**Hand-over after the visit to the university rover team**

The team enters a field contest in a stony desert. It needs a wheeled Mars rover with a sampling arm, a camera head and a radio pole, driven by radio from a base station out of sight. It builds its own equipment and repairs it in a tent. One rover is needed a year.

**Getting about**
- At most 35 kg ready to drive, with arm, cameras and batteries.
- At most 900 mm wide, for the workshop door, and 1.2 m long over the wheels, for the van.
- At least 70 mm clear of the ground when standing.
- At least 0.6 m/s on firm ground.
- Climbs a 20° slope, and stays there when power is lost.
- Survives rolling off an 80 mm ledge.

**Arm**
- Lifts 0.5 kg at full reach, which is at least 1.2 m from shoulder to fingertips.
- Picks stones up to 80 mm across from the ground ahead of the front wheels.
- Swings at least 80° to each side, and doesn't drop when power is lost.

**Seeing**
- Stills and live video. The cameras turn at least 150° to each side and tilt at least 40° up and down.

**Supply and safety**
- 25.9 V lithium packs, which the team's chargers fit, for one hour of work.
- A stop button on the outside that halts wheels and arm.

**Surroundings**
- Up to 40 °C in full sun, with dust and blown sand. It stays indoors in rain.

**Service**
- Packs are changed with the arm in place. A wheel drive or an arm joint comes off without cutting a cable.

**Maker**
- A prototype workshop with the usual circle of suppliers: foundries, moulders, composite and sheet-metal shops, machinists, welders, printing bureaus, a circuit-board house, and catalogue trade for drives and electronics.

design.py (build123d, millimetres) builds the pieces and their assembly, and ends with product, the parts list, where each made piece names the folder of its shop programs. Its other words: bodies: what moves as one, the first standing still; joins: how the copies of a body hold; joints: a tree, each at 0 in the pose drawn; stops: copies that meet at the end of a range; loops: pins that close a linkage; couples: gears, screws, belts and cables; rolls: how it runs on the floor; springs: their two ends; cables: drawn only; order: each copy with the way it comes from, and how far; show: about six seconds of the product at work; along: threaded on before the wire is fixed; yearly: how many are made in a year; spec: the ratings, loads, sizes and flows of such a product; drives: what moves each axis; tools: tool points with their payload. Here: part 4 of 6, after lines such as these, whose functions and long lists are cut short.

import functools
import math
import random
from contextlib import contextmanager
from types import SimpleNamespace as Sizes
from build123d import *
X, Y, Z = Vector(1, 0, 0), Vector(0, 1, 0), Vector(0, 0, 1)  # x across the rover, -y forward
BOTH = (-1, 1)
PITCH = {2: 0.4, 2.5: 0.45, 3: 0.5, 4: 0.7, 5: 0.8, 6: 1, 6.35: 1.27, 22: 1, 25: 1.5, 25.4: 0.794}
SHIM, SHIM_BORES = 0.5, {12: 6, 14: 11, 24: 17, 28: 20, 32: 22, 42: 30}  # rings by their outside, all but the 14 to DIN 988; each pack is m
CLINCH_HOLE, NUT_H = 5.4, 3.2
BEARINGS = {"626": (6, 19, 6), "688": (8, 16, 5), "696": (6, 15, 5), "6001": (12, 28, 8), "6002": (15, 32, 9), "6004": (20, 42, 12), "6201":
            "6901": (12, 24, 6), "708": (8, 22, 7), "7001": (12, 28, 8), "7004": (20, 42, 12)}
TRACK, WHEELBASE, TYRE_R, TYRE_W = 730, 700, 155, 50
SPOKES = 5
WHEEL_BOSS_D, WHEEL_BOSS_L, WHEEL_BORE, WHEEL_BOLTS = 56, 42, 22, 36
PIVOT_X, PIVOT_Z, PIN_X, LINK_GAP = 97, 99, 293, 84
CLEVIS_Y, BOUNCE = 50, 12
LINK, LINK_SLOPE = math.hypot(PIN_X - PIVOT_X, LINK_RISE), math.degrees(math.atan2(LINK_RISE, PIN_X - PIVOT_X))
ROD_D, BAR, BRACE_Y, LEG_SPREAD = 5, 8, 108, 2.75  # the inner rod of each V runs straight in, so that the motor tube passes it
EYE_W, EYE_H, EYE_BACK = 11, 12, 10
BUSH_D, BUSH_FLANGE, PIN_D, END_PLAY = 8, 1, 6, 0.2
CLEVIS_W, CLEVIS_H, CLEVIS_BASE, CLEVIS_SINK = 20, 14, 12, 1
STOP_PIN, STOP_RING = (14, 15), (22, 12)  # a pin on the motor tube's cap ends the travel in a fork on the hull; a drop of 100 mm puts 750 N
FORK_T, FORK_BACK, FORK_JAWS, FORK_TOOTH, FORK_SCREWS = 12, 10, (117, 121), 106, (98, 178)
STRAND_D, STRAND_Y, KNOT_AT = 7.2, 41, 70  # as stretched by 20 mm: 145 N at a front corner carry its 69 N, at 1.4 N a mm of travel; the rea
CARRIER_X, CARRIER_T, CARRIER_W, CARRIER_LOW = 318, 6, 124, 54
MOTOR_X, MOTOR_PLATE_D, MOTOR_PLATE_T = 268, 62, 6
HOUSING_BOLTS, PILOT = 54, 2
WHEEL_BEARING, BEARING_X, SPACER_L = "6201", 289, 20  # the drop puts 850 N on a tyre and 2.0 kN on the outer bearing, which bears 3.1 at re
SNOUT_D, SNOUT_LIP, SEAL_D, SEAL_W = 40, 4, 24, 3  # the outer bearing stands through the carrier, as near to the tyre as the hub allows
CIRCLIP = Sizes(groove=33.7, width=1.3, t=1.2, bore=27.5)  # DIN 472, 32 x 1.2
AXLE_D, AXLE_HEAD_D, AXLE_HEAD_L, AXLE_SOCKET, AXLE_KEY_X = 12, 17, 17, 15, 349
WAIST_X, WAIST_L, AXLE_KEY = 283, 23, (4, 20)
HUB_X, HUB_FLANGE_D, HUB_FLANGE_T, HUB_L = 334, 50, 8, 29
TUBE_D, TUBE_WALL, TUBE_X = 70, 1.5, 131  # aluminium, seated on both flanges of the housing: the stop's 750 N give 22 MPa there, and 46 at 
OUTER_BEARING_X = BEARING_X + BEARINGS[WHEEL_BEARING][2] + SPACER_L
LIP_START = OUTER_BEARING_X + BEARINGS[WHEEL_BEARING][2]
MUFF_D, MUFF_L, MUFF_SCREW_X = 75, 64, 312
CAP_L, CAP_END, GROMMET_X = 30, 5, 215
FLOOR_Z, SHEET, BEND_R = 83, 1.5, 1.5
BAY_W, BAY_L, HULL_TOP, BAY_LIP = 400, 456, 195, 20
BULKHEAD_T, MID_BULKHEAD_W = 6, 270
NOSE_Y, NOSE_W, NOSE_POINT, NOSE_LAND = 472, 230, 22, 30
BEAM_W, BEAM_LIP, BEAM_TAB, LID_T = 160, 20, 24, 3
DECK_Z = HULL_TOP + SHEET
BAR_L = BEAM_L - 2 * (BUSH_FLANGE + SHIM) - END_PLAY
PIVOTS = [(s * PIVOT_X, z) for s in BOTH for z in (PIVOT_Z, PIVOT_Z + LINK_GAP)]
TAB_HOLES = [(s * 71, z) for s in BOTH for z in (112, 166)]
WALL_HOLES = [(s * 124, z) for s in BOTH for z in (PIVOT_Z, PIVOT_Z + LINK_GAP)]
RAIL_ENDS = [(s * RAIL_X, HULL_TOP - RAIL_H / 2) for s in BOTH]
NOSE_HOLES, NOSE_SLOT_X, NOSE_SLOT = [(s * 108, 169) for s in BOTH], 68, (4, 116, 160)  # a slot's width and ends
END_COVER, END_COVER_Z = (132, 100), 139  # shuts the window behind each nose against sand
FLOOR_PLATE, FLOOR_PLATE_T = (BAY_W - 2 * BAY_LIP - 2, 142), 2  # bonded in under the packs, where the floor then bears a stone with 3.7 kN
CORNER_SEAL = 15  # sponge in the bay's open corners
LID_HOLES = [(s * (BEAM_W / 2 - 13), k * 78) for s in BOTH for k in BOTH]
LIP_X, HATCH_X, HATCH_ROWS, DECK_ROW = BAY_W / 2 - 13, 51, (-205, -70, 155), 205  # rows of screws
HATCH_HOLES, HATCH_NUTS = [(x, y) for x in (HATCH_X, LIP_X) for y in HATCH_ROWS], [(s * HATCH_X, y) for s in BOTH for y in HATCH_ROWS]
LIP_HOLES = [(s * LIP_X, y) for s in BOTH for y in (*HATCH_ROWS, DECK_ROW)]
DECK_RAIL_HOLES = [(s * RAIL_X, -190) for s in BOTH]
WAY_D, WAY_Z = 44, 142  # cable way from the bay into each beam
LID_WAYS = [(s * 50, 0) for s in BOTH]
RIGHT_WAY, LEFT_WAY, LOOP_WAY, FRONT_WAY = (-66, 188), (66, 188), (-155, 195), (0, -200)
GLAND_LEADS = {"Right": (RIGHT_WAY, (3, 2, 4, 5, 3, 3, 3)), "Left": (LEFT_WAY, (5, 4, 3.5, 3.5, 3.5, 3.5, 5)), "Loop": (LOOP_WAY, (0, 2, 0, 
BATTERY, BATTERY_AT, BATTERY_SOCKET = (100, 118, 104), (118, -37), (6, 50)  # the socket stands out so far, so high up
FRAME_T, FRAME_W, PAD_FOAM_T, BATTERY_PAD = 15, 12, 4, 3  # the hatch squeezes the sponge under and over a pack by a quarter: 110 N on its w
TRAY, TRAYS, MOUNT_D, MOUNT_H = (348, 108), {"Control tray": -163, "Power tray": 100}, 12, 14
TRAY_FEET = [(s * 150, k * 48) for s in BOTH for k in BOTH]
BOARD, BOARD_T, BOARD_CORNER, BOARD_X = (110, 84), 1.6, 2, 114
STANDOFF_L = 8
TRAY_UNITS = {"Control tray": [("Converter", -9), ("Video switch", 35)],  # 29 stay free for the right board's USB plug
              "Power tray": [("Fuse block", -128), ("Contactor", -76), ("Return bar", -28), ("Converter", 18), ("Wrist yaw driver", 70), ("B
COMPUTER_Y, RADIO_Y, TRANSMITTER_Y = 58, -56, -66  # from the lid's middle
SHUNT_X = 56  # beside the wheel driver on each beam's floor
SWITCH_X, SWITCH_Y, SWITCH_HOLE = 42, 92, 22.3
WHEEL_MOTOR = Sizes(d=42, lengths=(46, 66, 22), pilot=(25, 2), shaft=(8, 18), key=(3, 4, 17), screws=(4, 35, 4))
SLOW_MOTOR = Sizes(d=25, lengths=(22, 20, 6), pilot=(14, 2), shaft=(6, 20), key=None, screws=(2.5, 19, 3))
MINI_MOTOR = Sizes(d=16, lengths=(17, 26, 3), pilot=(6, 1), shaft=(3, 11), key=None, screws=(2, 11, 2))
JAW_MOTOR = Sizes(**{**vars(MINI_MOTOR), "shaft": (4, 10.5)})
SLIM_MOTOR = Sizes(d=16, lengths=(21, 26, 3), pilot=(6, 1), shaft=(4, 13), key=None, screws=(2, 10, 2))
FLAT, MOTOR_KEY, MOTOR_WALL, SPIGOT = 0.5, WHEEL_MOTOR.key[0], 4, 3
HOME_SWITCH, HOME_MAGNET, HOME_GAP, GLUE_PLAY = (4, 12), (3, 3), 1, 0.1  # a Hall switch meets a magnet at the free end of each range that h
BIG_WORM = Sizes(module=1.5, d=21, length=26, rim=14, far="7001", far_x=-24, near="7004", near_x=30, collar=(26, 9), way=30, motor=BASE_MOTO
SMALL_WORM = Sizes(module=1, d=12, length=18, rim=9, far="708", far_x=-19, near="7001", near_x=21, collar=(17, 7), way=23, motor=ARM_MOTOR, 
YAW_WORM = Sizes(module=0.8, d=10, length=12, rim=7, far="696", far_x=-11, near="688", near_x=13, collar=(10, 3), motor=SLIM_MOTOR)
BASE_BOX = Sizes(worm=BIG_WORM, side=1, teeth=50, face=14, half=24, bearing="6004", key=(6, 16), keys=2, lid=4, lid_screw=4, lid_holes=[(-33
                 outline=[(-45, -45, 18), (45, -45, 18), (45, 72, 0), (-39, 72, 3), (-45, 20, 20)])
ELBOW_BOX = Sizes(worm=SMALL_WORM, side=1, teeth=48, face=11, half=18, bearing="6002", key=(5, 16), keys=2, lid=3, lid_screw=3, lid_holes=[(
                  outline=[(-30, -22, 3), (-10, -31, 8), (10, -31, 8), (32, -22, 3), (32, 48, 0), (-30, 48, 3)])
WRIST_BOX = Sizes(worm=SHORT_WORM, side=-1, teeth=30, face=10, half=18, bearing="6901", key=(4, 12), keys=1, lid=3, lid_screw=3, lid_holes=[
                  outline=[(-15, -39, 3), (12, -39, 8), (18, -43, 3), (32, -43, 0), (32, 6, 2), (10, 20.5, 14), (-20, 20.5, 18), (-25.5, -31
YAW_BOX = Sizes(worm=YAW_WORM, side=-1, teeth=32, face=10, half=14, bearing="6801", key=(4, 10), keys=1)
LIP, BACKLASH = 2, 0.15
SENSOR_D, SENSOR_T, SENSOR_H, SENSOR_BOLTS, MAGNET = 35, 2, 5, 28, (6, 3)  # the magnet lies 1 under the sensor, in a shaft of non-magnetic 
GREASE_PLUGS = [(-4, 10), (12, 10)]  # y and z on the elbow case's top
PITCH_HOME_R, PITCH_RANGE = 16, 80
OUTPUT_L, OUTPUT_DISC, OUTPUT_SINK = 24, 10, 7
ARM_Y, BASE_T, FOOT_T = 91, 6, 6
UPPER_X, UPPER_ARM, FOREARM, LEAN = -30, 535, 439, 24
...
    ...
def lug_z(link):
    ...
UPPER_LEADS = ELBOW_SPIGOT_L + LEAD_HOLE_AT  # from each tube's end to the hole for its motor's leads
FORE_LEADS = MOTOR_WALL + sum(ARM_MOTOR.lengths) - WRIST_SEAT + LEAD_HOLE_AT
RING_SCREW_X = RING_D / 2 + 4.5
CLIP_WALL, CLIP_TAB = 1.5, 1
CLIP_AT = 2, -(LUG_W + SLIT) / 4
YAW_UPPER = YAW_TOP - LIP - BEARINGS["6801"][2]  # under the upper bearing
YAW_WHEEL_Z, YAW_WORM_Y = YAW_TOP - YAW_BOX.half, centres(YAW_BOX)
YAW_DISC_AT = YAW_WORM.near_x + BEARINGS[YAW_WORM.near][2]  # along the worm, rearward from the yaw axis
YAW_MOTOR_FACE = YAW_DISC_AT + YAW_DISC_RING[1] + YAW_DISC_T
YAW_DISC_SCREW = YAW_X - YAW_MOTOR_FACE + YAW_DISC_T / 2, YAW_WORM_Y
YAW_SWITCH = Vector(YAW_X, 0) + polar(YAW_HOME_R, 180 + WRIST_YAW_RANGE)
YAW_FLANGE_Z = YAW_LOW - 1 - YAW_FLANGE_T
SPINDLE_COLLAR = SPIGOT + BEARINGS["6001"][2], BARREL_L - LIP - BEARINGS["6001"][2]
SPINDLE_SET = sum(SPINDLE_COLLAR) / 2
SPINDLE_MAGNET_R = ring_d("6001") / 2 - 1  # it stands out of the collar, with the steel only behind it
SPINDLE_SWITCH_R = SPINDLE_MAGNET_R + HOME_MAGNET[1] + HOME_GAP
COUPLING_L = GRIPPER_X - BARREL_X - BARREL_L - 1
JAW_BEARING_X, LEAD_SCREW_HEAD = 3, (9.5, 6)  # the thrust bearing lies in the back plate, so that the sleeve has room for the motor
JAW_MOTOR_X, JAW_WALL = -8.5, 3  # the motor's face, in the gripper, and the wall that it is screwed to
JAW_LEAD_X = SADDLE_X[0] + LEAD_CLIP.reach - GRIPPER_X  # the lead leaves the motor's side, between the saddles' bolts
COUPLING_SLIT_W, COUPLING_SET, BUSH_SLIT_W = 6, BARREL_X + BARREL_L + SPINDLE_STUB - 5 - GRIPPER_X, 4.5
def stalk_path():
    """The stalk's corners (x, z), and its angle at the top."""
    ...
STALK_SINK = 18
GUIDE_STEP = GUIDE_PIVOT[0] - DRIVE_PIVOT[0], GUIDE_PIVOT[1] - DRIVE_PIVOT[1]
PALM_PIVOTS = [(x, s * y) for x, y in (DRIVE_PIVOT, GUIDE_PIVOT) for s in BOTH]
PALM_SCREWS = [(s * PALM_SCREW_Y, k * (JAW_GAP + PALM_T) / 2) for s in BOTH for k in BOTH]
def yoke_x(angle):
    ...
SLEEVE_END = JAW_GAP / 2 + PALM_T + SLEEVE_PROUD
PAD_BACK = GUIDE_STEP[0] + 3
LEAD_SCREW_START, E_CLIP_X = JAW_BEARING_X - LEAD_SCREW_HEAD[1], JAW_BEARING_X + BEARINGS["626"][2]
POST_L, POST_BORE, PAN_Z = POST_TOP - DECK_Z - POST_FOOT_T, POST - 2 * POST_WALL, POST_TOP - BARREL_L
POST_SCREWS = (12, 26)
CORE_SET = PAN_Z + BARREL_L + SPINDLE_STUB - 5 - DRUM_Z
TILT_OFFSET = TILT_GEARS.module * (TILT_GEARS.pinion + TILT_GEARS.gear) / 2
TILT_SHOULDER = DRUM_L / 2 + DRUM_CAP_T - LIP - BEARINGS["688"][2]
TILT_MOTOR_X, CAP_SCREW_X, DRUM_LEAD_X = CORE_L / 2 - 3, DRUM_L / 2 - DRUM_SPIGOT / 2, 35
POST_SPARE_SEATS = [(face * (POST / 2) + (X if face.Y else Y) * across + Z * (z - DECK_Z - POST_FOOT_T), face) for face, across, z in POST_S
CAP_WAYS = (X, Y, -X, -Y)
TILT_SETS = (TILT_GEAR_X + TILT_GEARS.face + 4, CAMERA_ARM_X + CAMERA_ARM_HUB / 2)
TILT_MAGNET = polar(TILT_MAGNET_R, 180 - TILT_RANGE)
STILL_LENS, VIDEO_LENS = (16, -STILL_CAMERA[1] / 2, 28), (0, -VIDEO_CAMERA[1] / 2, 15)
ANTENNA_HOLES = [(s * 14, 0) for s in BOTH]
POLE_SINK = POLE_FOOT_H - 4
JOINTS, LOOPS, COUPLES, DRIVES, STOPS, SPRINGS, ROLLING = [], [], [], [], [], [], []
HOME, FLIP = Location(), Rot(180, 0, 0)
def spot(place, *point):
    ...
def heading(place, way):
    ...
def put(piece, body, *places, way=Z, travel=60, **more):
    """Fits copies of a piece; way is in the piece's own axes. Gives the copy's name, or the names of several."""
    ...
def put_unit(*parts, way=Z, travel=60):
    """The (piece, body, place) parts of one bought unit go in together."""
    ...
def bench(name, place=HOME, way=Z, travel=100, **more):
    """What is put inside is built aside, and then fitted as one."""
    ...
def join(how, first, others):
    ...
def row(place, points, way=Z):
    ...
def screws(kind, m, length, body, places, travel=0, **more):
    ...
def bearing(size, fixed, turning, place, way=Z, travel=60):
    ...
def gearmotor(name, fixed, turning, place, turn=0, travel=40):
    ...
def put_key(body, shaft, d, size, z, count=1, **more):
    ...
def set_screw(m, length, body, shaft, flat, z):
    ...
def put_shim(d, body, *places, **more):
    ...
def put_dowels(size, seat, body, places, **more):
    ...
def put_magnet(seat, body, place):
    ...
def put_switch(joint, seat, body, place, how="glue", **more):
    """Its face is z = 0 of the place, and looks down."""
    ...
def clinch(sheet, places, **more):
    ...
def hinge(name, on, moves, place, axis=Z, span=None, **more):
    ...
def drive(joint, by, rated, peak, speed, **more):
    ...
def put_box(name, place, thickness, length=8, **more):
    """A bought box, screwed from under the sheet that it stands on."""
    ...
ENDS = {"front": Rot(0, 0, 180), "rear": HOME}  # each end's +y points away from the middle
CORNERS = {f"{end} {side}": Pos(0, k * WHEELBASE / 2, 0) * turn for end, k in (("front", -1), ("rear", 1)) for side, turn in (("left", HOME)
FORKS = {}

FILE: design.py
def fit_hull():
    with bench("bay"):
        bay = put("Bay", "hull", HOME)
        for x, y in LIP_HOLES:
            clinch(bay, row(HOME, [(x, y, HULL_TOP - SHEET)], -Z), path=[[0, 0, -8], [-math.copysign(30, x), 0, 0], [0, 0, 30]])
        put("Wall grommet", "hull", *[place * frame((0, BAY_L / 2, WAY_Z), Y) for place in ENDS.values()], travel=8)
        join("glue", bay, put("Floor plate", "hull", Pos(0, BATTERY_AT[1], FLOOR_Z + SHEET), travel=120))
        for s, k in square_of(1):
            seat = frame((s * (BAY_W / 2 - SHEET), k * (BAY_L / 2 - SHEET - CORNER_SEAL / 2), (FLOOR_Z + HULL_TOP) / 2), X * -s, Y)
            join("glue", bay, put("Corner seal", "hull", seat, path=[[-30 * s, -12 * k, 0], [0, 0, 120]]))
    for end, place in ENDS.items():
        middle, inner = place * Pos(0, WHEELBASE / 2, 0), BAY_L / 2 + BULKHEAD_T
        for piece, y, way in (("Mid bulkhead", inner, Y), ("End bulkhead", NOSE_Y - BULKHEAD_T, -Y)):
            with bench(f"{end} {piece.lower()}", place, Y, 40):
                plate_ = put(piece, "hull", place * frame((0, y + BULKHEAD_T * (way.Y < 0), 0), -Y, X))
                join("press", plate_, put("Pivot bush", "hull", *row(place, [(x, y, z) for x, z in PIVOTS], way), travel=10))
                if piece == "End bulkhead":
                    join("glue", plate_, put("End cover", "hull", place * frame((0, NOSE_Y, END_COVER_Z), Y, X), travel=10))
            if piece == "Mid bulkhead":
                screws("Button screw", 5, 8, "hull", row(place, [(x, BAY_L / 2 - SHEET, z) for x, z in WALL_HOLES], -Y))
                with bench(f"{end} beam", place, Y, 40):
                    beam = put("Beam", "hull", middle)
                    clinch(beam, row(middle, level(HULL_TOP - SHEET, LID_HOLES), -Z))
                    for name in (f"{end} left", f"{end} right"):
                        FORKS[name] = put("Stop fork", "hull", CORNERS[name] * frame((0, FORK_T / 2, 0), -Y, X), way=X, travel=10)
                        screws("Button screw", 4, 10, "hull", row(CORNERS[name], [(BEAM_W / 2 - SHEET, 0, z) for z in FORK_SCREWS], -X), path=[[-40 * v for v in heading(CORNERS[name], X)], [0, 0, 120]])
            screws("Button screw", 5, 8, "hull", row(place, [(x, y + way.Y * SHEET, z) for x, z in TAB_HOLES], way))
        put_box("Shunt regulator", middle * Pos(SHUNT_X, 0, FLOOR_Z + SHEET), SHEET, path=[[-SHUNT_X * v for v in heading(middle, X)], [0, 0, 120]])
        put_box("Wheel driver", middle * Pos(0, 0, FLOOR_Z + SHEET), SHEET)


def fit_wishbone(body, corner, z):
    pivot = corner * Pos(PIVOT_X, 0, z) * Rot(0, -LINK_SLOPE, 0)
    with bench(body, path=[[0, 0, 12], [60 * v for v in heading(corner, X)]]):  # TIG welded in a jig, then reamed, tapped and plated
        bar, eyes = put("Pivot bar", body, pivot * frame(z=Y, x=X)), []
        for side in (pivot, pivot * FLIP):
            rods = [put("Wishbone leg", body, side * frame((BAR / 2, CLEVIS_Y - LEG_SPREAD, 0), X), travel=5),
                    put("Wishbone brace", body, side * Pos(BAR / 2 + BRACE_RUN / 2, BRACE_Y - BRACE_SPLAY / 2, 0) * Rot(0, 0, -BRACE_ANGLE) * frame(z=X, x=-Y), way=-X, travel=10)]
            eyes.append((put("Wishbone eye", body, place := side * frame((LINK, CLEVIS_Y, 0), Y, X), way=X, travel=5), place))
            join("weld", bar, rods)
            join("weld", eyes[-1][0], rods)
        for eye, place in eyes:
            join("press", eye, put("Eye bush", body, place * Pos(0, 0, -EYE_W / 2), travel=14))
    for s in BOTH:
        put_shim(12, "hull", pivot * frame((0, s * (BAR_L + END_PLAY) / 2, 0), Y * s, X), way=X, travel=20)
        put("Pivot screw", body, pivot * frame((0, s * (BAR_L / 2 + 8), 0), Y * s), travel=20)
    return pivot


def fit_corner(name, corner):
    lower, upper, carrier, wheel = (f"{name} {part}" for part in ("lower wishbone", "upper wishbone", "carrier", "wheel"))
    at = lambda x: corner * frame((x, 0, TYRE_R), X, Y)
    low, high = fit_wishbone(lower, corner, PIVOT_Z), fit_wishbone(upper, corner, PIVOT_Z + LINK_GAP)
    with bench(f"{name} drive", corner, X, 200):
        housing = put("Bearing housing", carrier, at(CARRIER_X))
        rings = [bearing(WHEEL_BEARING, carrier, wheel, at(OUTER_BEARING_X), -Z, 60)]
        put("Axle spacer", wheel, at(OUTER_BEARING_X - SPACER_L), way=-Z, travel=50)
        rings.append(bearing(WHEEL_BEARING, carrier, wheel, at(BEARING_X), -Z, 30))
        put("Circlip 32", carrier, at(BEARING_X - CIRCLIP.t), way=-Z, travel=20)
        join("press", housing, put("Shaft seal", carrier, at(LIP_START + SNOUT_LIP - SEAL_W), travel=8))
        put("Axle", wheel, at(BEARING_X), way=-Z, travel=100)
        with bench(f"{name} gearmotor", corner, -X, 30):
            put("Motor plate", carrier, at(MOTOR_X))
            motor = gearmotor("Wheel motor", carrier, wheel, at(MOTOR_X))
            screws("Cap screw", 4, 12, carrier, row(at(MOTOR_X + MOTOR_PLATE_T), level(0, face_screws(WHEEL_MOTOR))))
        screws("Cap screw", 4, 12, carrier, row(at(MOTOR_X), level(0, circle_of(HOUSING_BOLTS, 4)), -Z))
        with bench(f"{name} carrier plate", corner, X, 60):
            put("Carrier", carrier, at(CARRIER_X))
            for x, y in CLEVISES:
                put("Clevis", carrier, at(CARRIER_X) * frame((x, y, CLEVIS_SINK), X * math.copysign(1, x), -Z), way=X, travel=10)
            screws("Button screw", 5, 14, carrier, row(at(CARRIER_X), level(CARRIER_T, CLEVISES)))
            put("Eye screw", carrier, *[at(CARRIER_X) * frame((x, y, 0), -Z, X) for x, y in HOOKS], travel=18)
            put("Lock nut M5", carrier, *row(at(CARRIER_X), level(CARRIER_T, HOOKS)), travel=8)
        screws("Cap screw", 4, 14, carrier, row(at(CARRIER_X), level(CARRIER_T, circle_of(HOUSING_BOLTS, 4))))
        put("Seal sleeve", wheel, at(LIP_START), travel=50)
        put_key(wheel, at(0), AXLE_D, AXLE_KEY, AXLE_KEY_X)
        put("Hub", wheel, at(HUB_X), travel=35)
        put("Wide washer M5", wheel, at(HUB_X + HUB_L), travel=5)
        screws("Button screw", 5, 12, wheel, [at(HUB_X + HUB_L + 1.2)])
        with bench(f"{name} tube", corner, -X, 200):  # bonded with epoxy
            tube = put("Motor tube", carrier, at(TUBE_X))
            socket, cap = put("Tube socket", carrier, at(CARRIER_X), travel=70), put("Tube cap", carrier, at(TUBE_X), way=-Z, travel=30)
            join("glue", tube, [socket, cap])
            join("glue", cap, ring := put("Stop ring", carrier, at(TUBE_X - CAP_END - STOP_PIN[1] + 1), way=-Z, travel=16))
            put("Tube grommet", carrier, at(GROMMET_X) * frame((0, TUBE_D / 2, 0), Y), travel=8)
        screws("Button screw", 4, 12, carrier, [at(MUFF_SCREW_X) * frame((s * MUFF_D / 2, 0, 0), X * s) for s in BOTH])
    for x, y in CLEVISES:
        pin = at(PIN_X) * frame((x, y, 0), X * math.copysign(1, x))
        put("Clevis screw", carrier, pin * Pos(0, 0, 16 - EYE_W / 2 - END_PLAY), travel=28)
        put("Lock nut M5", carrier, pin * Pos(0, 0, -CLEVIS_W / 2) * FLIP, travel=14)
    place = at(TRACK / 2)
    with bench(f"{name} pram wheel", corner, X, 40):
        _, _, tyre = put_unit(("Wheel rim", wheel, place), ("Inner tube", wheel, place), ("Tyre", wheel, place))
        if "front" in name:
            join("tie", tyre, put("Lacing", wheel, place, in_place="wound"))
    screws("Cap screw", 4, 50, wheel, row(at(HUB_X + HUB_FLANGE_T + WHEEL_BOSS_L), level(0, circle_of(WHEEL_BOLTS, SPOKES, 0))))
    for s in BOTH:
        start, end = (PIVOT_X, s * STRAND_Y, PIVOT_Z), (HOOK_BAR[0], s * STRAND_Y, HOOK_BAR[1])
        strand = put("Spring strand", lower, corner * frame(start, Y * s, Vector(end) - Vector(start)), in_place="tied")
        SPRINGS.append({"copy": strand, "from": [lower, spot(corner, *start)], "to": [carrier, spot(corner, *end)]})
    join("press", housing, [outer for outer, _ in rings])
    hinge(f"{name} suspension", "hull", lower, low, -Y, (-BOUNCE, BOUNCE))
    hinge(f"{name} upper pivot", "hull", upper, high, -Y)
    hinge(f"{name} lower pin", lower, carrier, low * Pos(LINK, 0, 0), -Y)
    LOOPS.append({"between": [upper, carrier], "at": spot(high, LINK, 0, 0), "axis": heading(high, -Y)})
    STOPS.extend({"joint": f"{name} suspension", "at": s * BOUNCE, "between": [ring, FORKS[name]]} for s in BOTH)
    JOINTS.append({"name": wheel, "type": "hinge", "on": carrier, "moves": wheel, "at": spot(at(TRACK / 2)), "axis": [1, 0, 0]})
    drive(wheel, motor, 9, 15, 270, brake=True)  # 126:1, 45 rpm; a turn on the spot asks 7 N m, and the brake holds 12, against 5 on a slope of 20 degrees
    ROLLING.append([wheel, tyre])


BATTERY_SEATS = [Pos(s * BATTERY_AT[0], BATTERY_AT[1], FLOOR_Z + SHEET + FLOOR_PLATE_T) * Rot(0, 0, 90 - 90 * s) for s in BOTH]


def fit_electrics():
    floor = Pos(0, 0, FLOOR_Z + SHEET)
    for piece in ("Battery frame", "Battery pad"):
        join("glue", "Floor plate-1", put(piece, "hull", *BATTERY_SEATS, travel=140))
    for piece, y in TRAYS.items():  # later a tray comes out through the right hatch, turned by a quarter
        under, tray = floor * Pos(0, y, 0), floor * Pos(0, y, MOUNT_H + SHEET)
        put("Rubber mount", "hull", *row(under, level(0, TRAY_FEET)), travel=20)
        screws("Button screw", 4, 6, "hull", row(under, level(-SHEET, TRAY_FEET), -Z))
        with bench(piece.lower(), travel=140):
            sheet = put(piece, "hull", tray * Pos(0, 0, -SHEET))
            if y < 0:
                join("press", sheet, put("Standoff M3", "hull", *row(tray, level(-SHEET, BOARD_POSTS)), way=-Z, travel=10))
            for unit, x in TRAY_UNITS[piece]:
                put_box(unit, tray * Pos(x, 0, 0), SHEET)
        screws("Button screw", 4, 6, "hull", row(tray, level(0, TRAY_FEET)))
    put("Rail", "hull", *[Pos(x, 0, z) for x, z in RAIL_ENDS], travel=30)
    for end, place in ENDS.items():
        screws("Cap screw", 6, 20, "hull", row(place, [(x, BAY_L / 2 + BULKHEAD_T, z) for x, z in RAIL_ENDS], Y))
        put("Nose", "hull", place * Rot(0, 0, 180) * Pos(0, -NOSE_Y, 0), way=-Y, travel=20)
        screws("Button screw", 4, 8, "hull", row(place, [(x, NOSE_Y + SHEET, z) for x, z in NOSE_HOLES], Y))
        lid = Pos(spot(place, 0, WHEELBASE / 2, HULL_TOP + LID_T))
        with bench(f"{end} lid", travel=80):
            put(f"{end.capitalize()} lid", "hull", lid * Pos(0, 0, -LID_T))
            put("Lid grommet", "hull", *row(lid, level(0, LID_WAYS)), travel=8)
            for unit, y in (("Computer", COMPUTER_Y), ("Data radio", RADIO_Y)) if end == "front" else (("Video transmitter", TRANSMITTER_Y),):
                put_box(unit, lid * Pos(0, y, 0), LID_T)
            if end == "rear":
                put("Pole foot", "hull", foot := lid * Pos(0, POLE_Y - WHEELBASE / 2, 0))
                screws("Button screw", 4, 10, "hull", row(foot, level(-LID_T, circle_of(POLE_BOLTS, 3, 90)), -Z))
                for s, switch in ((-1, "Stop button"), (1, "Main switch")):
                    put(switch, "hull", seat := lid * Pos(s * SWITCH_X, SWITCH_Y, 0), travel=15)
                    put(switch + " contacts", "hull", seat, way=-Z, travel=15)
        screws("Button screw", 4, 8, "hull", row(lid, level(0, LID_HOLES)))
    with bench("deck", travel=20):
        clinch(put("Deck", "hull", Pos(0, 0, HULL_TOP)), row(HOME, level(HULL_TOP, HATCH_NUTS), -Z))
        put("Deck grommet", "hull", Pos(*FRONT_WAY, DECK_Z), travel=8)
        for name, (way, _) in GLAND_LEADS.items():
            put_unit(("Gland", "hull", seat := Pos(*way, DECK_Z)), (f"{name} gland insert", "hull", seat), travel=12)
            put("Gland nut", "hull", seat * Pos(0, 0, -SHEET) * FLIP, travel=10)
    screws("Button screw", 4, 8, "hull", row(HOME, level(DECK_Z, [(s * LIP_X, DECK_ROW) for s in BOTH] + DECK_RAIL_HOLES)))


def fit_hatches():
    """Boards and batteries go in last, with arm and head in place."""
    boards = Pos(0, TRAYS["Control tray"], FLOOR_Z + SHEET + MOUNT_H + STANDOFF_L)
    put("Motor board", "hull", *[boards * Pos(s * BOARD_X, 0, 0) for s in BOTH], travel=110)
    screws("Button screw", 3, 6, "hull", row(boards, level(BOARD_T, BOARD_POSTS)), 110)
    for s, seat in zip(BOTH, BATTERY_SEATS):
        pack = put("Battery", "hull", seat * Pos(0, 0, BATTERY_PAD), path=[[0, 0, 115], [s * 170, 0, 0]])
        join("glue", pack, put("Battery pad", "hull", seat * Pos(0, 0, BATTERY_PAD + BATTERY[2]), travel=30))
        put("Hatch", "hull", Pos(0, 0, DECK_Z + SHEET * (s < 0)) * Rot(0, 90 - 90 * s, 0), path=[[0, 0, 2], [s * 160, 0, 0]])
        screws("Button screw", 4, 8, "hull", row(HOME, [(s * x, y, DECK_Z + SHEET) for x, y in HATCH_HOLES]))


def worm_axes(box, case, angle):
    """The worm's place in its case, and its turn there when the output's key points at that angle."""
    return case * frame((0, box.side * centres(box), 0), X, Y), ((box.side * angle - 90) * box.teeth + 90 * (1 + box.side)) % 360


def fit_worm_drive(name, box, case, angle, fixed, turning, pieces, cover_t=None):
    """Builds one worm drive in its case. angle: where the output's key points. Gives the motor's copies and the place of the output."""
    case_piece, cover, mount, motor_piece, worm_piece, wheel_piece, shaft_piece = pieces
    worm, rotor, output, cover_t = box.worm, f"{name} worm", case * Rot(0, 0, angle), cover_t or box.lid
    (along, phase), face, d = worm_axes(box, case, angle), motor_face(worm), BEARINGS[box.bearing][0]
    spun, flange = along * Rot(0, 0, phase), along * Pos(0, 0, face)
    housing = put(case_piece, fixed, case)
    join("press", housing, bearing(box.bearing, fixed, turning, case * Pos(0, 0, LIP - box.half))[0])
    join("press", housing, bearing(worm.far, fixed, rotor, along * Pos(0, 0, worm.far_x - BEARINGS[worm.far][2]), travel=90)[0])
    with bench(f"{name} wheel unit", case, Z, 80):
        shaft = put(shaft_piece, turning, output)
        if box is ELBOW_BOX:
            ring = put("Tolerance ring", turning, output * Pos(0, 0, -box.face / 2), travel=30)
        else:
            put_key(turning, output, d, box.key, wheel_key_z(box), box.keys)
        wheel = put(wheel_piece, turning, output, travel=40)
    with bench(f"{name} cover unit", case, Z, 30):
        lid = put(cover, fixed, case * Pos(0, 0, box.half))
        put_shim(BEARINGS[box.bearing][1], fixed, case * Pos(0, 0, box.half - LIP), way=-Z, travel=15)  # to 0.05 of end play
        join("press", lid, bearing(box.bearing, fixed, turning, case * Pos(0, 0, inner_face(box)), -Z, 15)[0])
    screws("Countersunk screw", box.lid_screw, 8 if box.lid_screw < 4 else 10 if cover_t < 5 else 12, fixed, row(case, level(box.half + cover_t, box.lid_holes)))
    with bench(f"{name} worm unit", along, Z, 85, lead=round(math.pi * worm.module, 4), at=spot(along)):  # it is screwed in past the wheel's throat, and its tip slides into the far bearing
        screw = put(worm_piece, rotor, spun)
        join("press", screw, bearing(worm.near, fixed, rotor, along * Pos(0, 0, worm.near_x), travel=15)[1])
    put_shim(BEARINGS[worm.near][1], fixed, flange * Pos(0, 0, -SPIGOT), travel=10)  # to no end play
    with bench(f"{name} motor unit", along, Z, 30):
        holder = put(mount, fixed, flange)
        motor = gearmotor(motor_piece, fixed, rotor, flange * Pos(0, 0, MOTOR_WALL) * FLIP, -phase, 130)
        screws("Button screw", worm.motor.screws[0], 8, fixed, row(flange, level(0, face_screws(worm.motor)), -Z))
    screws("Cap screw", worm.bolts[0], 10, fixed, row(flange, level(MOTOR_WALL if worm is BIG_WORM else SLEEVE_FLANGE, square_of(worm.bolts[1]))))
    if box is ELBOW_BOX:
        join("press", ring, [shaft, wheel])
        screws("Button screw", 4, 6, fixed, row(case, [(box.outline[0][0], y, z) for y, z in GREASE_PLUGS], -X))
    if box is WRIST_BOX:
        put_magnet(housing, fixed, case * frame((*PITCH_MAGNET, HOME_MAGNET[1] - box.half), -Z))
    else:
        join("glue", shaft, put("Sensor magnet", turning, case * Pos(0, 0, box.half + box.lid - 1 - MAGNET[1]), travel=12))
        put("Angle sensor", fixed, top := case * Pos(0, 0, box.half + box.lid), travel=10)
        screws("Button screw", 3, 6, fixed, row(top, level(SENSOR_T, circle_of(SENSOR_BOLTS, 6, 0))))
    hinge(rotor, fixed, rotor, along)
    COUPLES.append({"follows": rotor, "drive": name, "ratio": box.side * box.teeth, "between": [screw, wheel]})
    return motor, output, holder


def fit_output_plate(piece, link, body, output):
    box = link.box
    put_key(body, output, BEARINGS[box.bearing][0], box.key, output_key_z(box), box.keys)
    outer = output * Pos(0, 0, -box.half - 1 - OUTPUT_L)
    with bench(f"{body} plate", outer, -Z, 30):
        put_dowels(PLATE_DOWEL, put(piece, body, outer), body, row(outer, level(OUTPUT_DISC, socket_dowels(link)), -Z))
    put(f"End washer {BEARINGS[box.bearing][0]}", body, output * Pos(0, 0, output_end(box) - 3), way=-Z, travel=10)
    screws("Button screw", 6, 12, body, [output * Pos(0, 0, output_end(box) - 3) * FLIP])
    return outer * FLIP


def fit_tube_clamp(piece, link, body, face):
    clamp = put(piece, body, face, travel=20)
    screws("Cap screw", 5, 16, body, row(face, level(SOCKET_FOOT, socket_holes(link))))
    return clamp


def close_tube_clamp(clamp, tube, link, body, face):
    join("press", tube, put(f"Tube plug {link.d}", body, face * frame((-SOCKET_BACK, 0, link.high), X), way=-Z, travel=12))
    put_dowels((TUBE_PIN_D, link.d + 2 * SOCKET_WALL), clamp, body, row(face, [(TUBE_PIN_X, -link.d / 2 - SOCKET_WALL, link.high)], Y))
    screws("Cap screw", 4, 20, body, row(face, [(x, LUG_W / 2, lug_z(link)) for x in LUG_SCREWS], Y))
    join("clamp", tube, clamp)


TURRET = Pos(0, ARM_Y, 0)
SHOULDER = TURRET * Pos(UPPER_X, 0, SHOULDER_Z) * Rot(LEAN, 0, 0)  # z runs up the tube
ELBOW = SHOULDER * Pos(0, centres(ELBOW_BOX), UPPER_ARM) * Rot(-LEAN, 0, 0)
FORE_X = ELBOW_BOX.half + 1 + OUTPUT_L + FORE.high
FORE_AXES = ELBOW * Pos(FORE_X, 0, 0) * Rot(FOREARM_SLOPE, 0, 0)  # -y runs down the tube
WRIST = FORE_AXES * Pos(0, -FOREARM, -centres(WRIST_BOX))
HAND = WRIST * Rot(HAND_SLOPE - FOREARM_SLOPE, 0, 0) * Rot(0, 0, -90)  # x forward
YAW_AXES = HAND * Pos(YAW_X, 0, 0) * Rot(0, 0, HAND_YAW)
ROLL_AXES = YAW_AXES * Pos(0, 0, ROLL_Z) * Rot(HAND_ROLL, 0, 0)
GRIPPER = ROLL_AXES * Pos(GRIPPER_X, 0, 0)
PAN = Pos(0, POST_Y, PAN_Z)
HEAD = Pos(0, POST_Y, DRUM_Z) * Rot(HEAD_TILT, 0, 0)


def fit_arm():
    big = ("Base case", "Shoulder cover", "Motor flange", "Shoulder motor", "Base worm", "Base wheel", "Base shaft")
    case = TURRET * frame((0, 0, DECK_Z + BASE_T + BASE_BOX.half), -Z, X)
    with bench("yaw drive", travel=30):
        motor, output, _ = fit_worm_drive("arm yaw", BASE_BOX, case, 0, "hull", "turret", (big[0], "Yaw base", big[2], "Yaw motor", *big[4:]), BASE_T)
        fit_output_plate("Base plate", UPPER, "turret", output)
    screws("Cap screw", 6, 18, "hull", row(HOME, level(DECK_Z + BASE_T, ARM_HOLES)))
    hinge("arm yaw", "hull", "turret", case, span=(-YAW_RANGE, YAW_RANGE))
    drive("arm yaw", motor, 33, 48, 15)  # 1.6 N m at 125 rpm and 1.6 A, worm 50:1 at 42%

    case, foot = TURRET * frame((SHOULDER_X, 0, SHOULDER_Z), X, -Y), TURRET * Pos(0, 0, SHOULDER_Z - centres(BASE_BOX) - BASE_BOX.half - FOOT_T)
    with bench("shoulder drive", travel=30):
        motor, output, _ = fit_worm_drive("shoulder", BASE_BOX, case, LEAN - 90, "turret", "upper arm", big)
        put("Shoulder foot", "turret", foot, way=-Z, travel=10)
        screws("Countersunk screw", 5, 14, "turret", row(foot, level(0, SHOULDER_FEET), -Z))
    screws("Cap screw", 5, 16, "turret", row(foot, level(FOOT_T, socket_holes(UPPER))))
    face = fit_output_plate("Base plate", UPPER, "upper arm", output)
    clamp = fit_tube_clamp("Shoulder clamp", UPPER, "upper arm", face)
    tube = put("Upper tube", "upper arm", place := SHOULDER * Pos(0, 0, -SOCKET_BACK) * Rot(0, 0, 90), travel=70)
    put("Tube grommet", "upper arm", place * frame((UPPER.d / 2 - 0.4, 0, UPPER_TUBE_L - UPPER_LEADS), X), travel=8)
    close_tube_clamp(clamp, tube, UPPER, "upper arm", face)
    hinge("shoulder", "turret", "upper arm", case, span=(-BACK_LEAN - LEAN, 90 - LEAN))
    drive("shoulder", motor, 60, 65, 10)  # 3.5 N m at 84 rpm and 2.1 A, worm 50:1 at 35% with stale grease; no brake: with a lead angle under 5 degrees each worm locks itself

    ring = SHOULDER * Pos(0, 0, UPPER_TUBE_L - SOCKET_BACK - RING_W) * Rot(0, 0, 90)
    join("clamp", tube, put("Clamp ring", "upper arm", ring, travel=20))
    case = ELBOW * Rot(LEAN, 0, 0) * frame(z=-X, x=-Z)
    with bench("elbow drive", SHOULDER, Z, 50):
        motor, output, sleeve = fit_worm_drive("elbow", ELBOW_BOX, case, 90 + LEAN - FOREARM_SLOPE, "upper arm", "forearm", ("Elbow case", "Elbow cover", "Elbow sleeve", "Elbow motor", "Elbow worm", "Elbow wheel", "Elbow shaft"))
        face = fit_output_plate("Elbow plate", FORE, "forearm", output)
        clamp = fit_tube_clamp("Forearm clamp", FORE, "forearm", face)
    screws("Button screw", ELBOW_PEG, 8, "upper arm", row(ring, [(-RING_D / 2, 0, RING_W / 2)], -X))
    screws("Cap screw", 5, 20, "upper arm", row(ring, [(RING_SCREW_X, LUG_W / 2, RING_W / 2)], Y))
    join("clamp", sleeve, tube)
    tube = put("Forearm tube", "forearm", place := FORE_AXES * frame((0, SOCKET_BACK, 0), -Y, -Z), travel=70)
    put("Tube grommet", "forearm", place * frame((FORE.d / 2 - 0.3, 0, FORE_TUBE_L - FORE_LEADS), X), travel=8)
    close_tube_clamp(clamp, tube, FORE, "forearm", face)
    put("Cable clip", "forearm", seat := face * Pos(*CLIP_AT, FORE.high + FORE.d / 2 + SOCKET_WALL + LUG_H) * Rot(0, 0, 180), travel=10)
    screws("Cap screw", 4, 8, "forearm", [seat * Pos(0, 0, CLIP_TAB)])
    hinge("elbow", "upper arm", "forearm", case, span=(-40, 110))
    drive("elbow", motor, 23, 28, 15)  # 1.1 N m at 120 rpm and 1.05 A, worm 48:1 at 45%

    case = WRIST * frame(z=-X, x=Y)
    with bench("wrist", FORE_AXES, -Y, 110):
        motor, output, sleeve = fit_worm_drive("wrist pitch", WRIST_BOX, case, 180 + FOREARM_SLOPE - HAND_SLOPE, "forearm", "hand", ("Wrist case", "Wrist cover", "Wrist sleeve", "Wrist motor", "Wrist worm", "Wrist wheel", "Wrist shaft"))
        join("clamp", sleeve, put("Hose clip", "forearm", FORE_AXES * frame((0, motor_face(SMALL_WORM) + WRIST_SLEEVE_L - FOREARM - 10, 0), Y, -Z), travel=70))
    screws("Button screw", WRIST_PEG, 4, "forearm", row(place, [(-SLEEVE_D / 2, 0, FORE_TUBE_L - WRIST_PEG_AT)], -X))
    join("clamp", tube, sleeve)
    hinge("wrist pitch", "forearm", "hand", case, span=(HAND_SLOPE - FOREARM_SLOPE - PITCH_RANGE, HAND_SLOPE - FOREARM_SLOPE + PITCH_RANGE))
    drive("wrist pitch", motor, 9.5, 12, 36)  # 0.72 N m at 180 rpm and 1.05 A, worm 30:1 at 45%


def fit_spindle(name, fixed, turning, base, barrel, plate_, turn, bolts):
    """The slow gearmotor with its spindle on two bearings; z = 0 of base is the barrel's rear face. Gives the motor's copies."""
    wall, spun = base * Rot(0, 180, 0), base * Rot(0, 0, turn)
    put(plate_, fixed, wall)
    motor = gearmotor("Slow motor", fixed, turning, base * Pos(0, 0, -MOTOR_WALL) * Rot(0, 0, 180), turn + 180, 70)
    screws("Cap screw", 2.5, 8, fixed, row(wall, level(0, face_screws(SLOW_MOTOR)), -Z))
    with bench(f"{name} spindle", base, Z, 25):
        spindle = put("Spindle", turning, spun)
        rear, front = (bearing("6001", fixed, turning, base * Pos(0, 0, z), way, 30) for z, way in ((SPIGOT, -Z), (SPINDLE_COLLAR[1], Z)))
        join("press", spindle, [rear[1], front[1]])
        if name == "pan":
            join("glue", spindle, put("Pan magnet", turning, spun * Pos(0, 0, SPINDLE_SET), way=-X, travel=15))
        else:
            put_magnet(spindle, turning, spun * frame((0, SPINDLE_MAGNET_R, SPINDLE_SET), Y))
    set_screw(4, 6, turning, spun, SLOW_MOTOR.shaft[0] / 2 - FLAT, SPINDLE_SET)
    join("press", put(barrel, fixed, base, travel=50), front[0])
    screws("Cap screw", *bolts[:2], fixed, row(wall, bolts[2]))
    return motor

def fit_wrist():
    with bench("hand", HAND, -Z, 80):
        base = YAW_AXES * frame((BARREL_X, 0, ROLL_Z), X, Y)
        with bench("roll drive"):
            motor = fit_spindle("roll", "yoke", "gripper", base, "Roll barrel", "Roll mount", HAND_ROLL - 90, (2.5, 10, level(MOTOR_WALL + 1, circle_of(BARREL_BOLTS, 4, 0))))
            put_switch("wrist roll", "Roll barrel-1", "yoke", base * frame((0, -SPINDLE_SWITCH_R, SPINDLE_SET), -Y))
            join("press", "Roll mount-1", put("Insert M3", "yoke", *row(YAW_AXES, level(YAW_FLANGE_Z, YAW_FLANGE_HOLES)), travel=8))
            put_magnet(put("Yaw shaft", "yoke", YAW_AXES, travel=10), "yoke", YAW_AXES * Pos(-YAW_HOME_R, 0, YAW_FLANGE_Z + YAW_FLANGE_T - HOME_MAGNET[1]))
            screws("Countersunk screw", 3, 10, "yoke", row(YAW_AXES, level(YAW_FLANGE_Z + YAW_FLANGE_T, YAW_FLANGE_HOLES)))
        hinge("wrist roll", "yoke", "gripper", base, span=(-90 - HAND_ROLL, 90 - HAND_ROLL))
        drive("wrist roll", motor, 1.2, 2, 48)  # rated at 0.17 A
        case, angle = HAND * Pos(YAW_X, 0, YAW_WHEEL_Z) * Rot(0, 0, 180), HAND_YAW + 180
        (along, phase), rotor = worm_axes(YAW_BOX, case, angle), "wrist yaw worm"
        with bench("yaw case", HAND, Z, 30):
            housing = put("Yaw case", "hand", HAND)
            join("press", housing, bearing(YAW_BOX.bearing, "hand", "yoke", HAND * Pos(YAW_X, 0, YAW_LOW + 1), travel=25)[0])
            put_shim(14, "hand", (seat := along * Pos(0, 0, YAW_WORM.far_x - BEARINGS[YAW_WORM.far][2])) * Pos(0, 0, -SHIM), travel=100)  # to 0.05 of end play
            join("press", housing, bearing(YAW_WORM.far, "hand", rotor, seat, travel=100)[0])
            put_switch("wrist yaw", housing, "hand", HAND * Pos(YAW_SWITCH + Z * YAW_LOW), "press")
        put_key("yoke", YAW_AXES, BEARINGS[YAW_BOX.bearing][0], YAW_BOX.key, YAW_WHEEL_Z + wheel_key_z(YAW_BOX), path=[heading(YAW_AXES, X * 4), heading(YAW_AXES, Z * 25)])
        wheel = put("Yaw wheel", "yoke", case * Rot(0, 0, angle), travel=25)
        with bench("wrist yaw worm unit", along, Z, 95, lead=round(math.pi * YAW_WORM.module, 4), at=spot(along)):
            screw = put("Yaw worm", rotor, along * Rot(0, 0, phase))
            join("press", screw, bearing(YAW_WORM.near, "hand", rotor, along * Pos(0, 0, YAW_WORM.near_x), travel=15)[1])
        with bench("wrist yaw motor unit", along, Z, 70):
            put("Yaw disc", "hand", disc := along * Pos(0, 0, YAW_DISC_AT))
            motor = gearmotor("Wrist yaw motor", "hand", rotor, along * Pos(0, 0, YAW_MOTOR_FACE) * FLIP, -phase, 20)
            screws("Cap screw", 2, 8, "hand", row(disc, level(YAW_DISC_RING[1], face_screws(SLIM_MOTOR)), -Z))
        with bench("yaw lid", HAND, Z, 25):
            lid = put("Yaw lid", "hand", HAND)
            join("press", lid, bearing("6801", "hand", "yoke", HAND * Pos(YAW_X, 0, YAW_UPPER), -Z, 10)[0])
            put_dowels(YAW_DOWEL, lid, "hand", row(HAND, level(YAW_TOP, YAW_DOWELS), -Z))
            foot = HAND * Pos(*STALK_AT, YAW_TOP)
            put("Stalk foot", "hand", foot)
            screws("Countersunk screw", 4, 12, "hand", row(foot, [(0, 0, -YAW_LID_T)], -Z))
        put("Wide washer M4", "yoke", YAW_AXES * Pos(0, 0, YAW_TOP - LIP), travel=45)
        screws("Button screw", 4, 8, "yoke", [YAW_AXES * Pos(0, 0, YAW_TOP - LIP + 1)])
        screws("Button screw", 3, 12, "hand", row(HAND, level(YAW_TOP, YAW_LID_HOLES)))
        screws("Countersunk screw", 3, 10, "hand", [HAND * Pos(*YAW_DISC_SCREW, YAW_TOP)])
        with bench("yaw hood", HAND, Z, 35):
            hood, nose = put("Yaw hood", "hand", HAND), row(HAND, [(BLOCK_NOSE, 0, z) for z in NOSE_SCREWS], X)
            sides = [HAND * frame((x, s * CHEEK_Y, z), Y * s) for s in BOTH for x, z in CHEEK_HOLES]
            join("press", hood, put("Insert M3", "hand", *nose, *sides, travel=8))
            screws("Button screw", 3, 6, "hand", nose)
        screws("Cap screw", 3, 30, "hand", row(HAND, level(HOOD_SCREW_Z, BLOCK_FEET)))
    for s in BOTH:
        cheek = put("Cheek", "hand", HAND * frame((0, s * CHEEK_Y + CHEEK_T * (s > 0), 0), -Y, X), way=Z * -s, travel=10)
        side = HAND * frame((0, s * (CHEEK_Y + CHEEK_T), 0), Y * s)
        put("Wide washer M4", "hand", side, travel=5)
        screws("Button screw", 4, 8, "hand", [side * Pos(0, 0, 1)])
        screws("Button screw", 3, 12, "hand", row(HAND, [(x, s * (CHEEK_Y + CHEEK_T), z) for x, z in CHEEK_HOLES], Y * s))
    put_switch("wrist pitch", cheek, "hand", HAND * frame((PITCH_HOME_R, WRIST_BOX.half + HOME_GAP, 0), Y))
    hinge("wrist yaw", "hand", "yoke", YAW_AXES, span=(-WRIST_YAW_RANGE - HAND_YAW, WRIST_YAW_RANGE - HAND_YAW))
    hinge(rotor, "hand", rotor, along)
    COUPLES.append({"follows": rotor, "drive": "wrist yaw", "ratio": YAW_BOX.side * YAW_BOX.teeth, "between": [screw, wheel]})
    drive("wrist yaw", motor, 3.3, 4, 28)  # 0.25 N m at 150 rpm and 0.4 A, worm 32:1 at 42%; its lead angle of 4.6 degrees holds the gripper without current
    root = foot * Pos(0, 0, STALK_FOOT[1] - STALK_SINK) * Rot(0, 0, STALK_TURN)
    (*_, (x, z)), angle = stalk_path()
    camera = root * Pos(x, 0, z) * Rot(0, 90 - angle, 0) * Pos(0, 0, -10)
    stalk = put("Stalk", "hand", root, travel=25)
    screws("Set screw", 3, 3, "hand", row(foot, [(STALK_D / 2 + 3, 0, STALK_FOOT[1] - 7)], X))
    case, cap = put_unit(("Wrist camera", "hand", camera), ("Wrist camera cap", "hand", camera * Pos(0, 0, WRIST_CAMERA[2] - 8)), travel=15)
    join("glue", case, [stalk, cap])
    join("glue", stalk, put("Stalk tape", "hand", root * Pos(0, 0, STALK_RUNS[0]) * Rot(0, STALK_BENDS[0], 0) * Pos(0, 0, STALK_TAPE_AT), in_place="wound"))
    join("glue", stalk, put("Stalk wrap", "hand", root, in_place="wound"))


def plate_bolts(body, place, points, sleeved=False):
    grip = SLEEVE_END if sleeved else SLEEVE_END - SLEEVE_PROUD
    if sleeved:
        put("Pivot sleeve", body, *row(place, level(-grip, points)), travel=35)
    put("Washer M4", body, *row(place, level(grip, points)), travel=5)
    screws("Cap screw", 4, 40, body, row(place, level(grip + WASHER_T, points)))
    put("Washer M4", body, *row(place, level(-grip, points), -Z), travel=12)
    put("Lock nut M4", body, *row(place, level(-grip - WASHER_T, points), -Z), travel=12)


def fit_gripper():
    axis, low = GRIPPER * frame(z=X, x=Y), -JAW_GAP / 2
    sides = {"left": GRIPPER, "right": GRIPPER * FLIP}
    fingers = {side: place * Pos(*DRIVE_PIVOT, 0) * Pos(*polar(JAW_LINK, JAW_ANGLE), 0) for side, place in sides.items()}
    with bench("gripper", GRIPPER, X, 30):
        sleeve = put("Coupling", "gripper", axis)
        motor = gearmotor("Jaw motor", "gripper", "jaw screw", axis * Pos(0, 0, JAW_MOTOR_X), travel=75)
        screws("Cap screw", 2, 6, "gripper", row(axis, level(JAW_MOTOR_X + JAW_WALL, face_screws(JAW_MOTOR))), 12)
        join("glue", sleeve, put("Lead boot", "gripper", axis * frame((COUPLING_D / 2, 0, JAW_LEAD_X), X), travel=8))
        put("Coupling bush", "gripper", axis * Pos(0, 0, -COUPLING_L) * Rot(0, 0, -90), way=-Z, travel=16)
        with bench("lead screw", GRIPPER, X, 15):
            screw = put("Lead screw", "jaw screw", axis)
            join("press", screw, bearing("626", "gripper", "jaw screw", axis * Pos(0, 0, JAW_BEARING_X), travel=80)[1])
            put("E-clip 5", "jaw screw", axis * Pos(0, 0, E_CLIP_X), way=-X, travel=10)
        put("Back plate", "gripper", axis, travel=80)
        screws("Cap screw", 3, 12, "gripper", row(axis, level(-4, circle_of(COUPLING_BOLTS, 4)), -Z))
        yoke = put("Jaw nut", "jaw nut", GRIPPER * Pos(yoke_x(JAW_ANGLE), 0, 0), way=X, travel=50)
        put("Palm", "gripper", GRIPPER * Pos(0, 0, low - PALM_T), way=-Z, travel=30)
        stop = put("Palm block", "gripper", GRIPPER, way=X, travel=50)
        for side, place in sides.items():
            for piece, pivot in (("Drive link", DRIVE_PIVOT), ("Guide link", GUIDE_PIVOT)):
                body, root = f"{side} {piece.lower()}", place * Pos(*pivot, 0) * Rot(0, 0, JAW_ANGLE)
                put(piece, body, root, way=Z if side == "left" else -Z, travel=30)
                hinge(body, "gripper", body, root)
                if piece == "Drive link":
                    hinge(f"{side} finger", body, f"{side} finger", fingers[side])
                    LOOPS.append({"between": ["jaw nut", body], "type": "slot", "at": spot(root, *polar(JAW_LEVER, LEVER_ANGLE), 0), "axis": heading(place, Z), "along": heading(place, Y)})
                else:
                    LOOPS.append({"between": [body, f"{side} finger"], "at": spot(root, JAW_LINK, 0, 0), "axis": heading(place, Z)})
        put("Palm", "gripper", GRIPPER * Pos(0, 0, -low), travel=30)
        screws("Button screw", 3, 20, "gripper", row(axis, level(0, PALM_SCREWS), -Z))
        plate_bolts("gripper", GRIPPER, PALM_BLOCK_HOLES)
        plate_bolts("gripper", GRIPPER, PALM_PIVOTS, True)
        pads = []
        for side, place in fingers.items():
            body, up = f"{side} finger", place if side == "left" else place * FLIP
            upright = lambda points: [(x, y if side == "left" else -y) for x, y in points]
            with bench(body, place, X, 60):
                put("Finger plate", body, place * Pos(0, 0, low - PALM_T))
                finger = put("Finger", body, place, travel=30)
                put("Finger plate", body, place * Pos(0, 0, -low), travel=20)
                ribs = put("Finger pad", body, *[place * frame(((PAD_BACK + FINGER_TIP) / 2, PAD_Y, k * PAD_STEP), Y, X) for k in (0, *BOTH)], way=-Z, travel=5)
                join("glue", finger, ribs)
                pads.append(ribs[0])
                plate_bolts(body, up, upright(FINGER_HOLES))
            plate_bolts(body, up, upright([(0, 0), GUIDE_STEP]), True)
    set_screw(4, 5, "gripper", axis * Rot(0, 0, -90), BEARINGS["6001"][0] / 2 - FLAT, COUPLING_SET)
    for x in SADDLE_X:
        place = ROLL_AXES * frame((x, 0, 0), X, Y)
        put("Saddle", "gripper", place, place * Rot(0, 0, 180), way=Y, travel=12)
        seats = [(s * SADDLE_BOLTS / 2, SADDLE_GAP + SADDLE[2], 0) for s in BOTH]
        put("Brass bolt M4", "gripper", *row(place, [(x, -y, z) for x, y, z in seats], -Y), travel=52)
        put("Brass washer M4", "gripper", *row(place, seats, Y), travel=20)
        put("Brass nut M4", "gripper", *row(place * Pos(0, WASHER_T, 0), seats, Y), travel=20)
    seat = ROLL_AXES * Pos(SADDLE_X[0], SADDLE_BOLTS / 2, SADDLE_GAP + SADDLE[2] + WASHER_T + NUT_H) * Rot(0, 0, 90)
    put("Lead clip", "gripper", seat, travel=20)
    put("Brass nut M4", "gripper", seat * Pos(0, 0, CLIP_TAB), travel=20)
    span = [round(yoke_x(angle) - yoke_x(JAW_ANGLE), 2) for angle in (JAW_SHUT, JAW_WIDE)]
    JOINTS.append({"name": "jaws", "type": "slide", "on": "gripper", "moves": "jaw nut", "at": spot(GRIPPER, yoke_x(JAW_ANGLE), 0, 0), "axis": heading(GRIPPER, X), "range": span})
    STOPS.extend([{"joint": "jaws", "at": span[0], "between": pads}, {"joint": "jaws", "at": span[1], "between": [yoke, stop]}])
    hinge("jaw screw", "gripper", "jaw screw", axis)
    COUPLES.append({"follows": "jaw screw", "drive": "jaws", "ratio": -360 / PITCH[6], "between": [screw, yoke]})
    drive("jaws", motor, 200, 300, 3.2)  # 0.15 N m at 190 rpm and 0.3 A on M6 gives 43 N at each pad, and 65 at the limit; the screw then holds it without current
    put("Stone", "sample", place := GRIPPER * Pos(STONE_X, 0, -STONE_DROP), way=X, travel=50)
    JOINTS.append({"name": "sample", "type": "slide", "on": "gripper", "moves": "sample", "at": spot(place), "axis": heading(GRIPPER, X), "range": [0, 2 * STONE_R], "loose": True})  # the pads grip it with 43 N each, and it is free only once they open


def fit_head():
    foot = Pos(0, POST_Y, DECK_Z)
    post = foot * Pos(0, 0, POST_FOOT_T)
    with bench("post", travel=20):
        put("Post foot", "hull", foot)
        put("Post", "hull", post, travel=50)
        screws("Button screw", 4, 8, "hull", [post * frame((0, s * POST / 2, z), Y * s) for s in BOTH for z in POST_SCREWS])
    screws("Cap screw", 6, 18, "hull", row(HOME, level(DECK_Z + POST_FOOT_T, POST_HOLES)))
    with bench("pan drive", travel=100):
        motor = fit_spindle("pan", "hull", "head", PAN, "Pan block", "Pan plate", 180, (3, 10, level(MOTOR_WALL, square_of(PAN_BOLTS))))
    screws("Button screw", 4, 6, "hull", [PAN * frame(way * (POST / 2) + Z * SPINDLE_SET, way) for way in (X, -X, -Y)])
    screws("Button screw", 3, 4, "hull", [post * frame(*seat) for seat in POST_SPARE_SEATS])
    put_switch("camera pan", "Pan block-1", "hull", PAN * frame((0, SPINDLE_SWITCH_R, SPINDLE_SET), Y))
    hinge("camera pan", "hull", "head", PAN, span=(-170, 170))
    drive("camera pan", motor, 1.2, 2, 48)
    drum, shaft, ratio = Pos(0, POST_Y, DRUM_Z) * frame(z=X, x=Y), HEAD * frame(z=X, x=Y), TILT_GEARS.gear / TILT_GEARS.pinion
    with bench("drum", travel=20):
        put("Drum", "head", drum)
        with bench("drum core", drum, Z, 110):
            put_switch("camera tilt", put("Drum core", "head", drum), "head", drum * frame((-TILT_SWITCH_R, 0, TILT_GEAR_X - HOME_GAP), -Z), "press", way=-Z)
            phase = -90 + 180 / TILT_GEARS.pinion - (HEAD_TILT - 90) * ratio
            motor = gearmotor("Tilt motor", "head", "tilt pinion", face := drum * Pos(0, TILT_OFFSET, TILT_MOTOR_X), phase, travel=45)
            screws("Cap screw", 2, 6, "head", row(face, level(CORE_L / 2 - TILT_MOTOR_X, face_screws(MINI_MOTOR))))
            pinion = put("Tilt pinion", "tilt pinion", drum * Pos(0, TILT_OFFSET, TILT_GEAR_X) * Rot(0, 0, phase), travel=10)
            join("glue", motor[1], pinion)
        screws("Button screw", 4, 10, "head", row(drum, [(DRUM_D / 2, 0, s * 8) for s in BOTH], X))
        put("Tube grommet", "head", drum * frame((0, DRUM_D / 2 - 0.1, -DRUM_LEAD_X), Y), travel=8)
    screws("Set screw", 4, 8, "head", row(drum, [(0, CORE_SET, FLAT - BEARINGS["6001"][0] / 2 - 8)], -Z))
    with bench("tilt shaft", drum, Z, 140):
        put("Tilt shaft", "cameras", shaft)
        gear = put("Tilt gear", "cameras", shaft * Pos(0, 0, TILT_GEAR_X), travel=70)
        put_magnet(gear, "cameras", shaft * frame((*TILT_MAGNET, TILT_GEAR_X + HOME_MAGNET[1]), -Z))
        screws("Set screw", 3, 4, "cameras", row(shaft, [(0, TILT_SHAFT_D / 2 - FLAT + 4, TILT_SETS[0])], Y))
    for side, turn in (("left", HOME), ("right", Rot(0, 180, 0))):
        end = drum * turn
        with bench(f"{side} drum cap", end, Z, 40):
            join("press", put("Drum cap", "head", end * Pos(0, 0, DRUM_L / 2)), bearing("688", "head", "cameras", end * Pos(0, 0, TILT_SHOULDER), -Z, 15)[0])
        screws("Button screw", 3, 6, "head", [end * frame(way * (DRUM_D / 2) + Z * CAP_SCREW_X, way) for way in CAP_WAYS])
        arm = HEAD * Rot(0, 0, 180 * (side == "right")) * Pos(CAMERA_ARM_X, 0, 0)
        put("Camera arm", "cameras", arm, way=X, travel=20)
        screws("Set screw", 4, 5, "cameras", [arm * Pos(CAMERA_ARM_HUB / 2, 0, BEARINGS["688"][0] / 2 - FLAT + 5)])
        screws("Button screw", 3, 4, "cameras", row(arm, level(-CAMERA_ARM_HUB / 2, CAMERA_ARM_SPARES), -Z))
    still, video, under = HEAD * Pos(-STILL_X, 0, CAMERA_SEAT), HEAD * Pos(VIDEO_X, 0, CAMERA_SEAT), -CAMERA_ARM_HUB / 2 - CAMERA_SEAT
    join("press", *put_unit(("Still camera", "cameras", still), ("Still lens", "cameras", still * frame(STILL_LENS, -Y)), travel=15))  # the lens is built in
    join("press", "Still camera-1", put("Camera plug", "cameras", still * Pos(CAMERA_PLUG_X, 0, 0), way=-Z, travel=10))
    put("Thumb screw", "cameras", still * Pos(0, 0, under) * FLIP, travel=14)
    put("Video camera", "cameras", video, travel=15)
    put("Video lens", "cameras", video * frame(VIDEO_LENS, -Y), travel=10)
    put("Tripod screw", "cameras", video * Pos(0, 0, under) * FLIP, travel=15)
    with bench("antenna", video, Z, 10):
        put("Antenna bracket", "cameras", top := video * Pos(0, 0, VIDEO_CAMERA[2]))
        put("Antenna", "cameras", top * Pos(0, 0, ANTENNA_RISE), travel=10)
        screws("Button screw", 3, 6, "cameras", row(top, level(ANTENNA_RISE - SHEET, ANTENNA_HOLES), -Z), 40)
    put("Tripod bolt", "cameras", top * Pos(0, 0, SHEET), travel=10)
    hinge("camera tilt", "head", "cameras", shaft, span=(-TILT_RANGE - HEAD_TILT, TILT_RANGE - HEAD_TILT))
    hinge("tilt pinion", "head", "tilt pinion", face)
    COUPLES.append({"follows": "tilt pinion", "drive": "camera tilt", "ratio": -ratio, "between": [pinion, gear]})
    drive("camera tilt", motor, 1, 1.6, 30)  # 0.4 N m at 0.3 A, 3:1, run at a third of its speed
    root = Pos(0, POLE_Y, HULL_TOP + LID_T + POLE_FOOT_H - POLE_SINK)
    with bench("pole", travel=60):  # bonded with epoxy
        pole = put("Pole", "hull", root)
        top = put("Pole top", "hull", place := root * Pos(0, 0, POLE_L - POLE_LAP), travel=70)
        join("glue", top, [pole, put("Whip antenna", "hull", place * Pos(0, 0, POLE_TOP_L), travel=30)])
    screws("Set screw", 5, 5, "hull", row(root, [(POLE_D / 2 + 5, 0, POLE_SINK - 14)], X))


UPPER_TIES = [("Upper tie", 95, 185), ("Lead tie", 140, 215), ("Upper tie", 200, 345), ("Upper tie", 423, 525)]  # how far up the tube, and the turn of the head
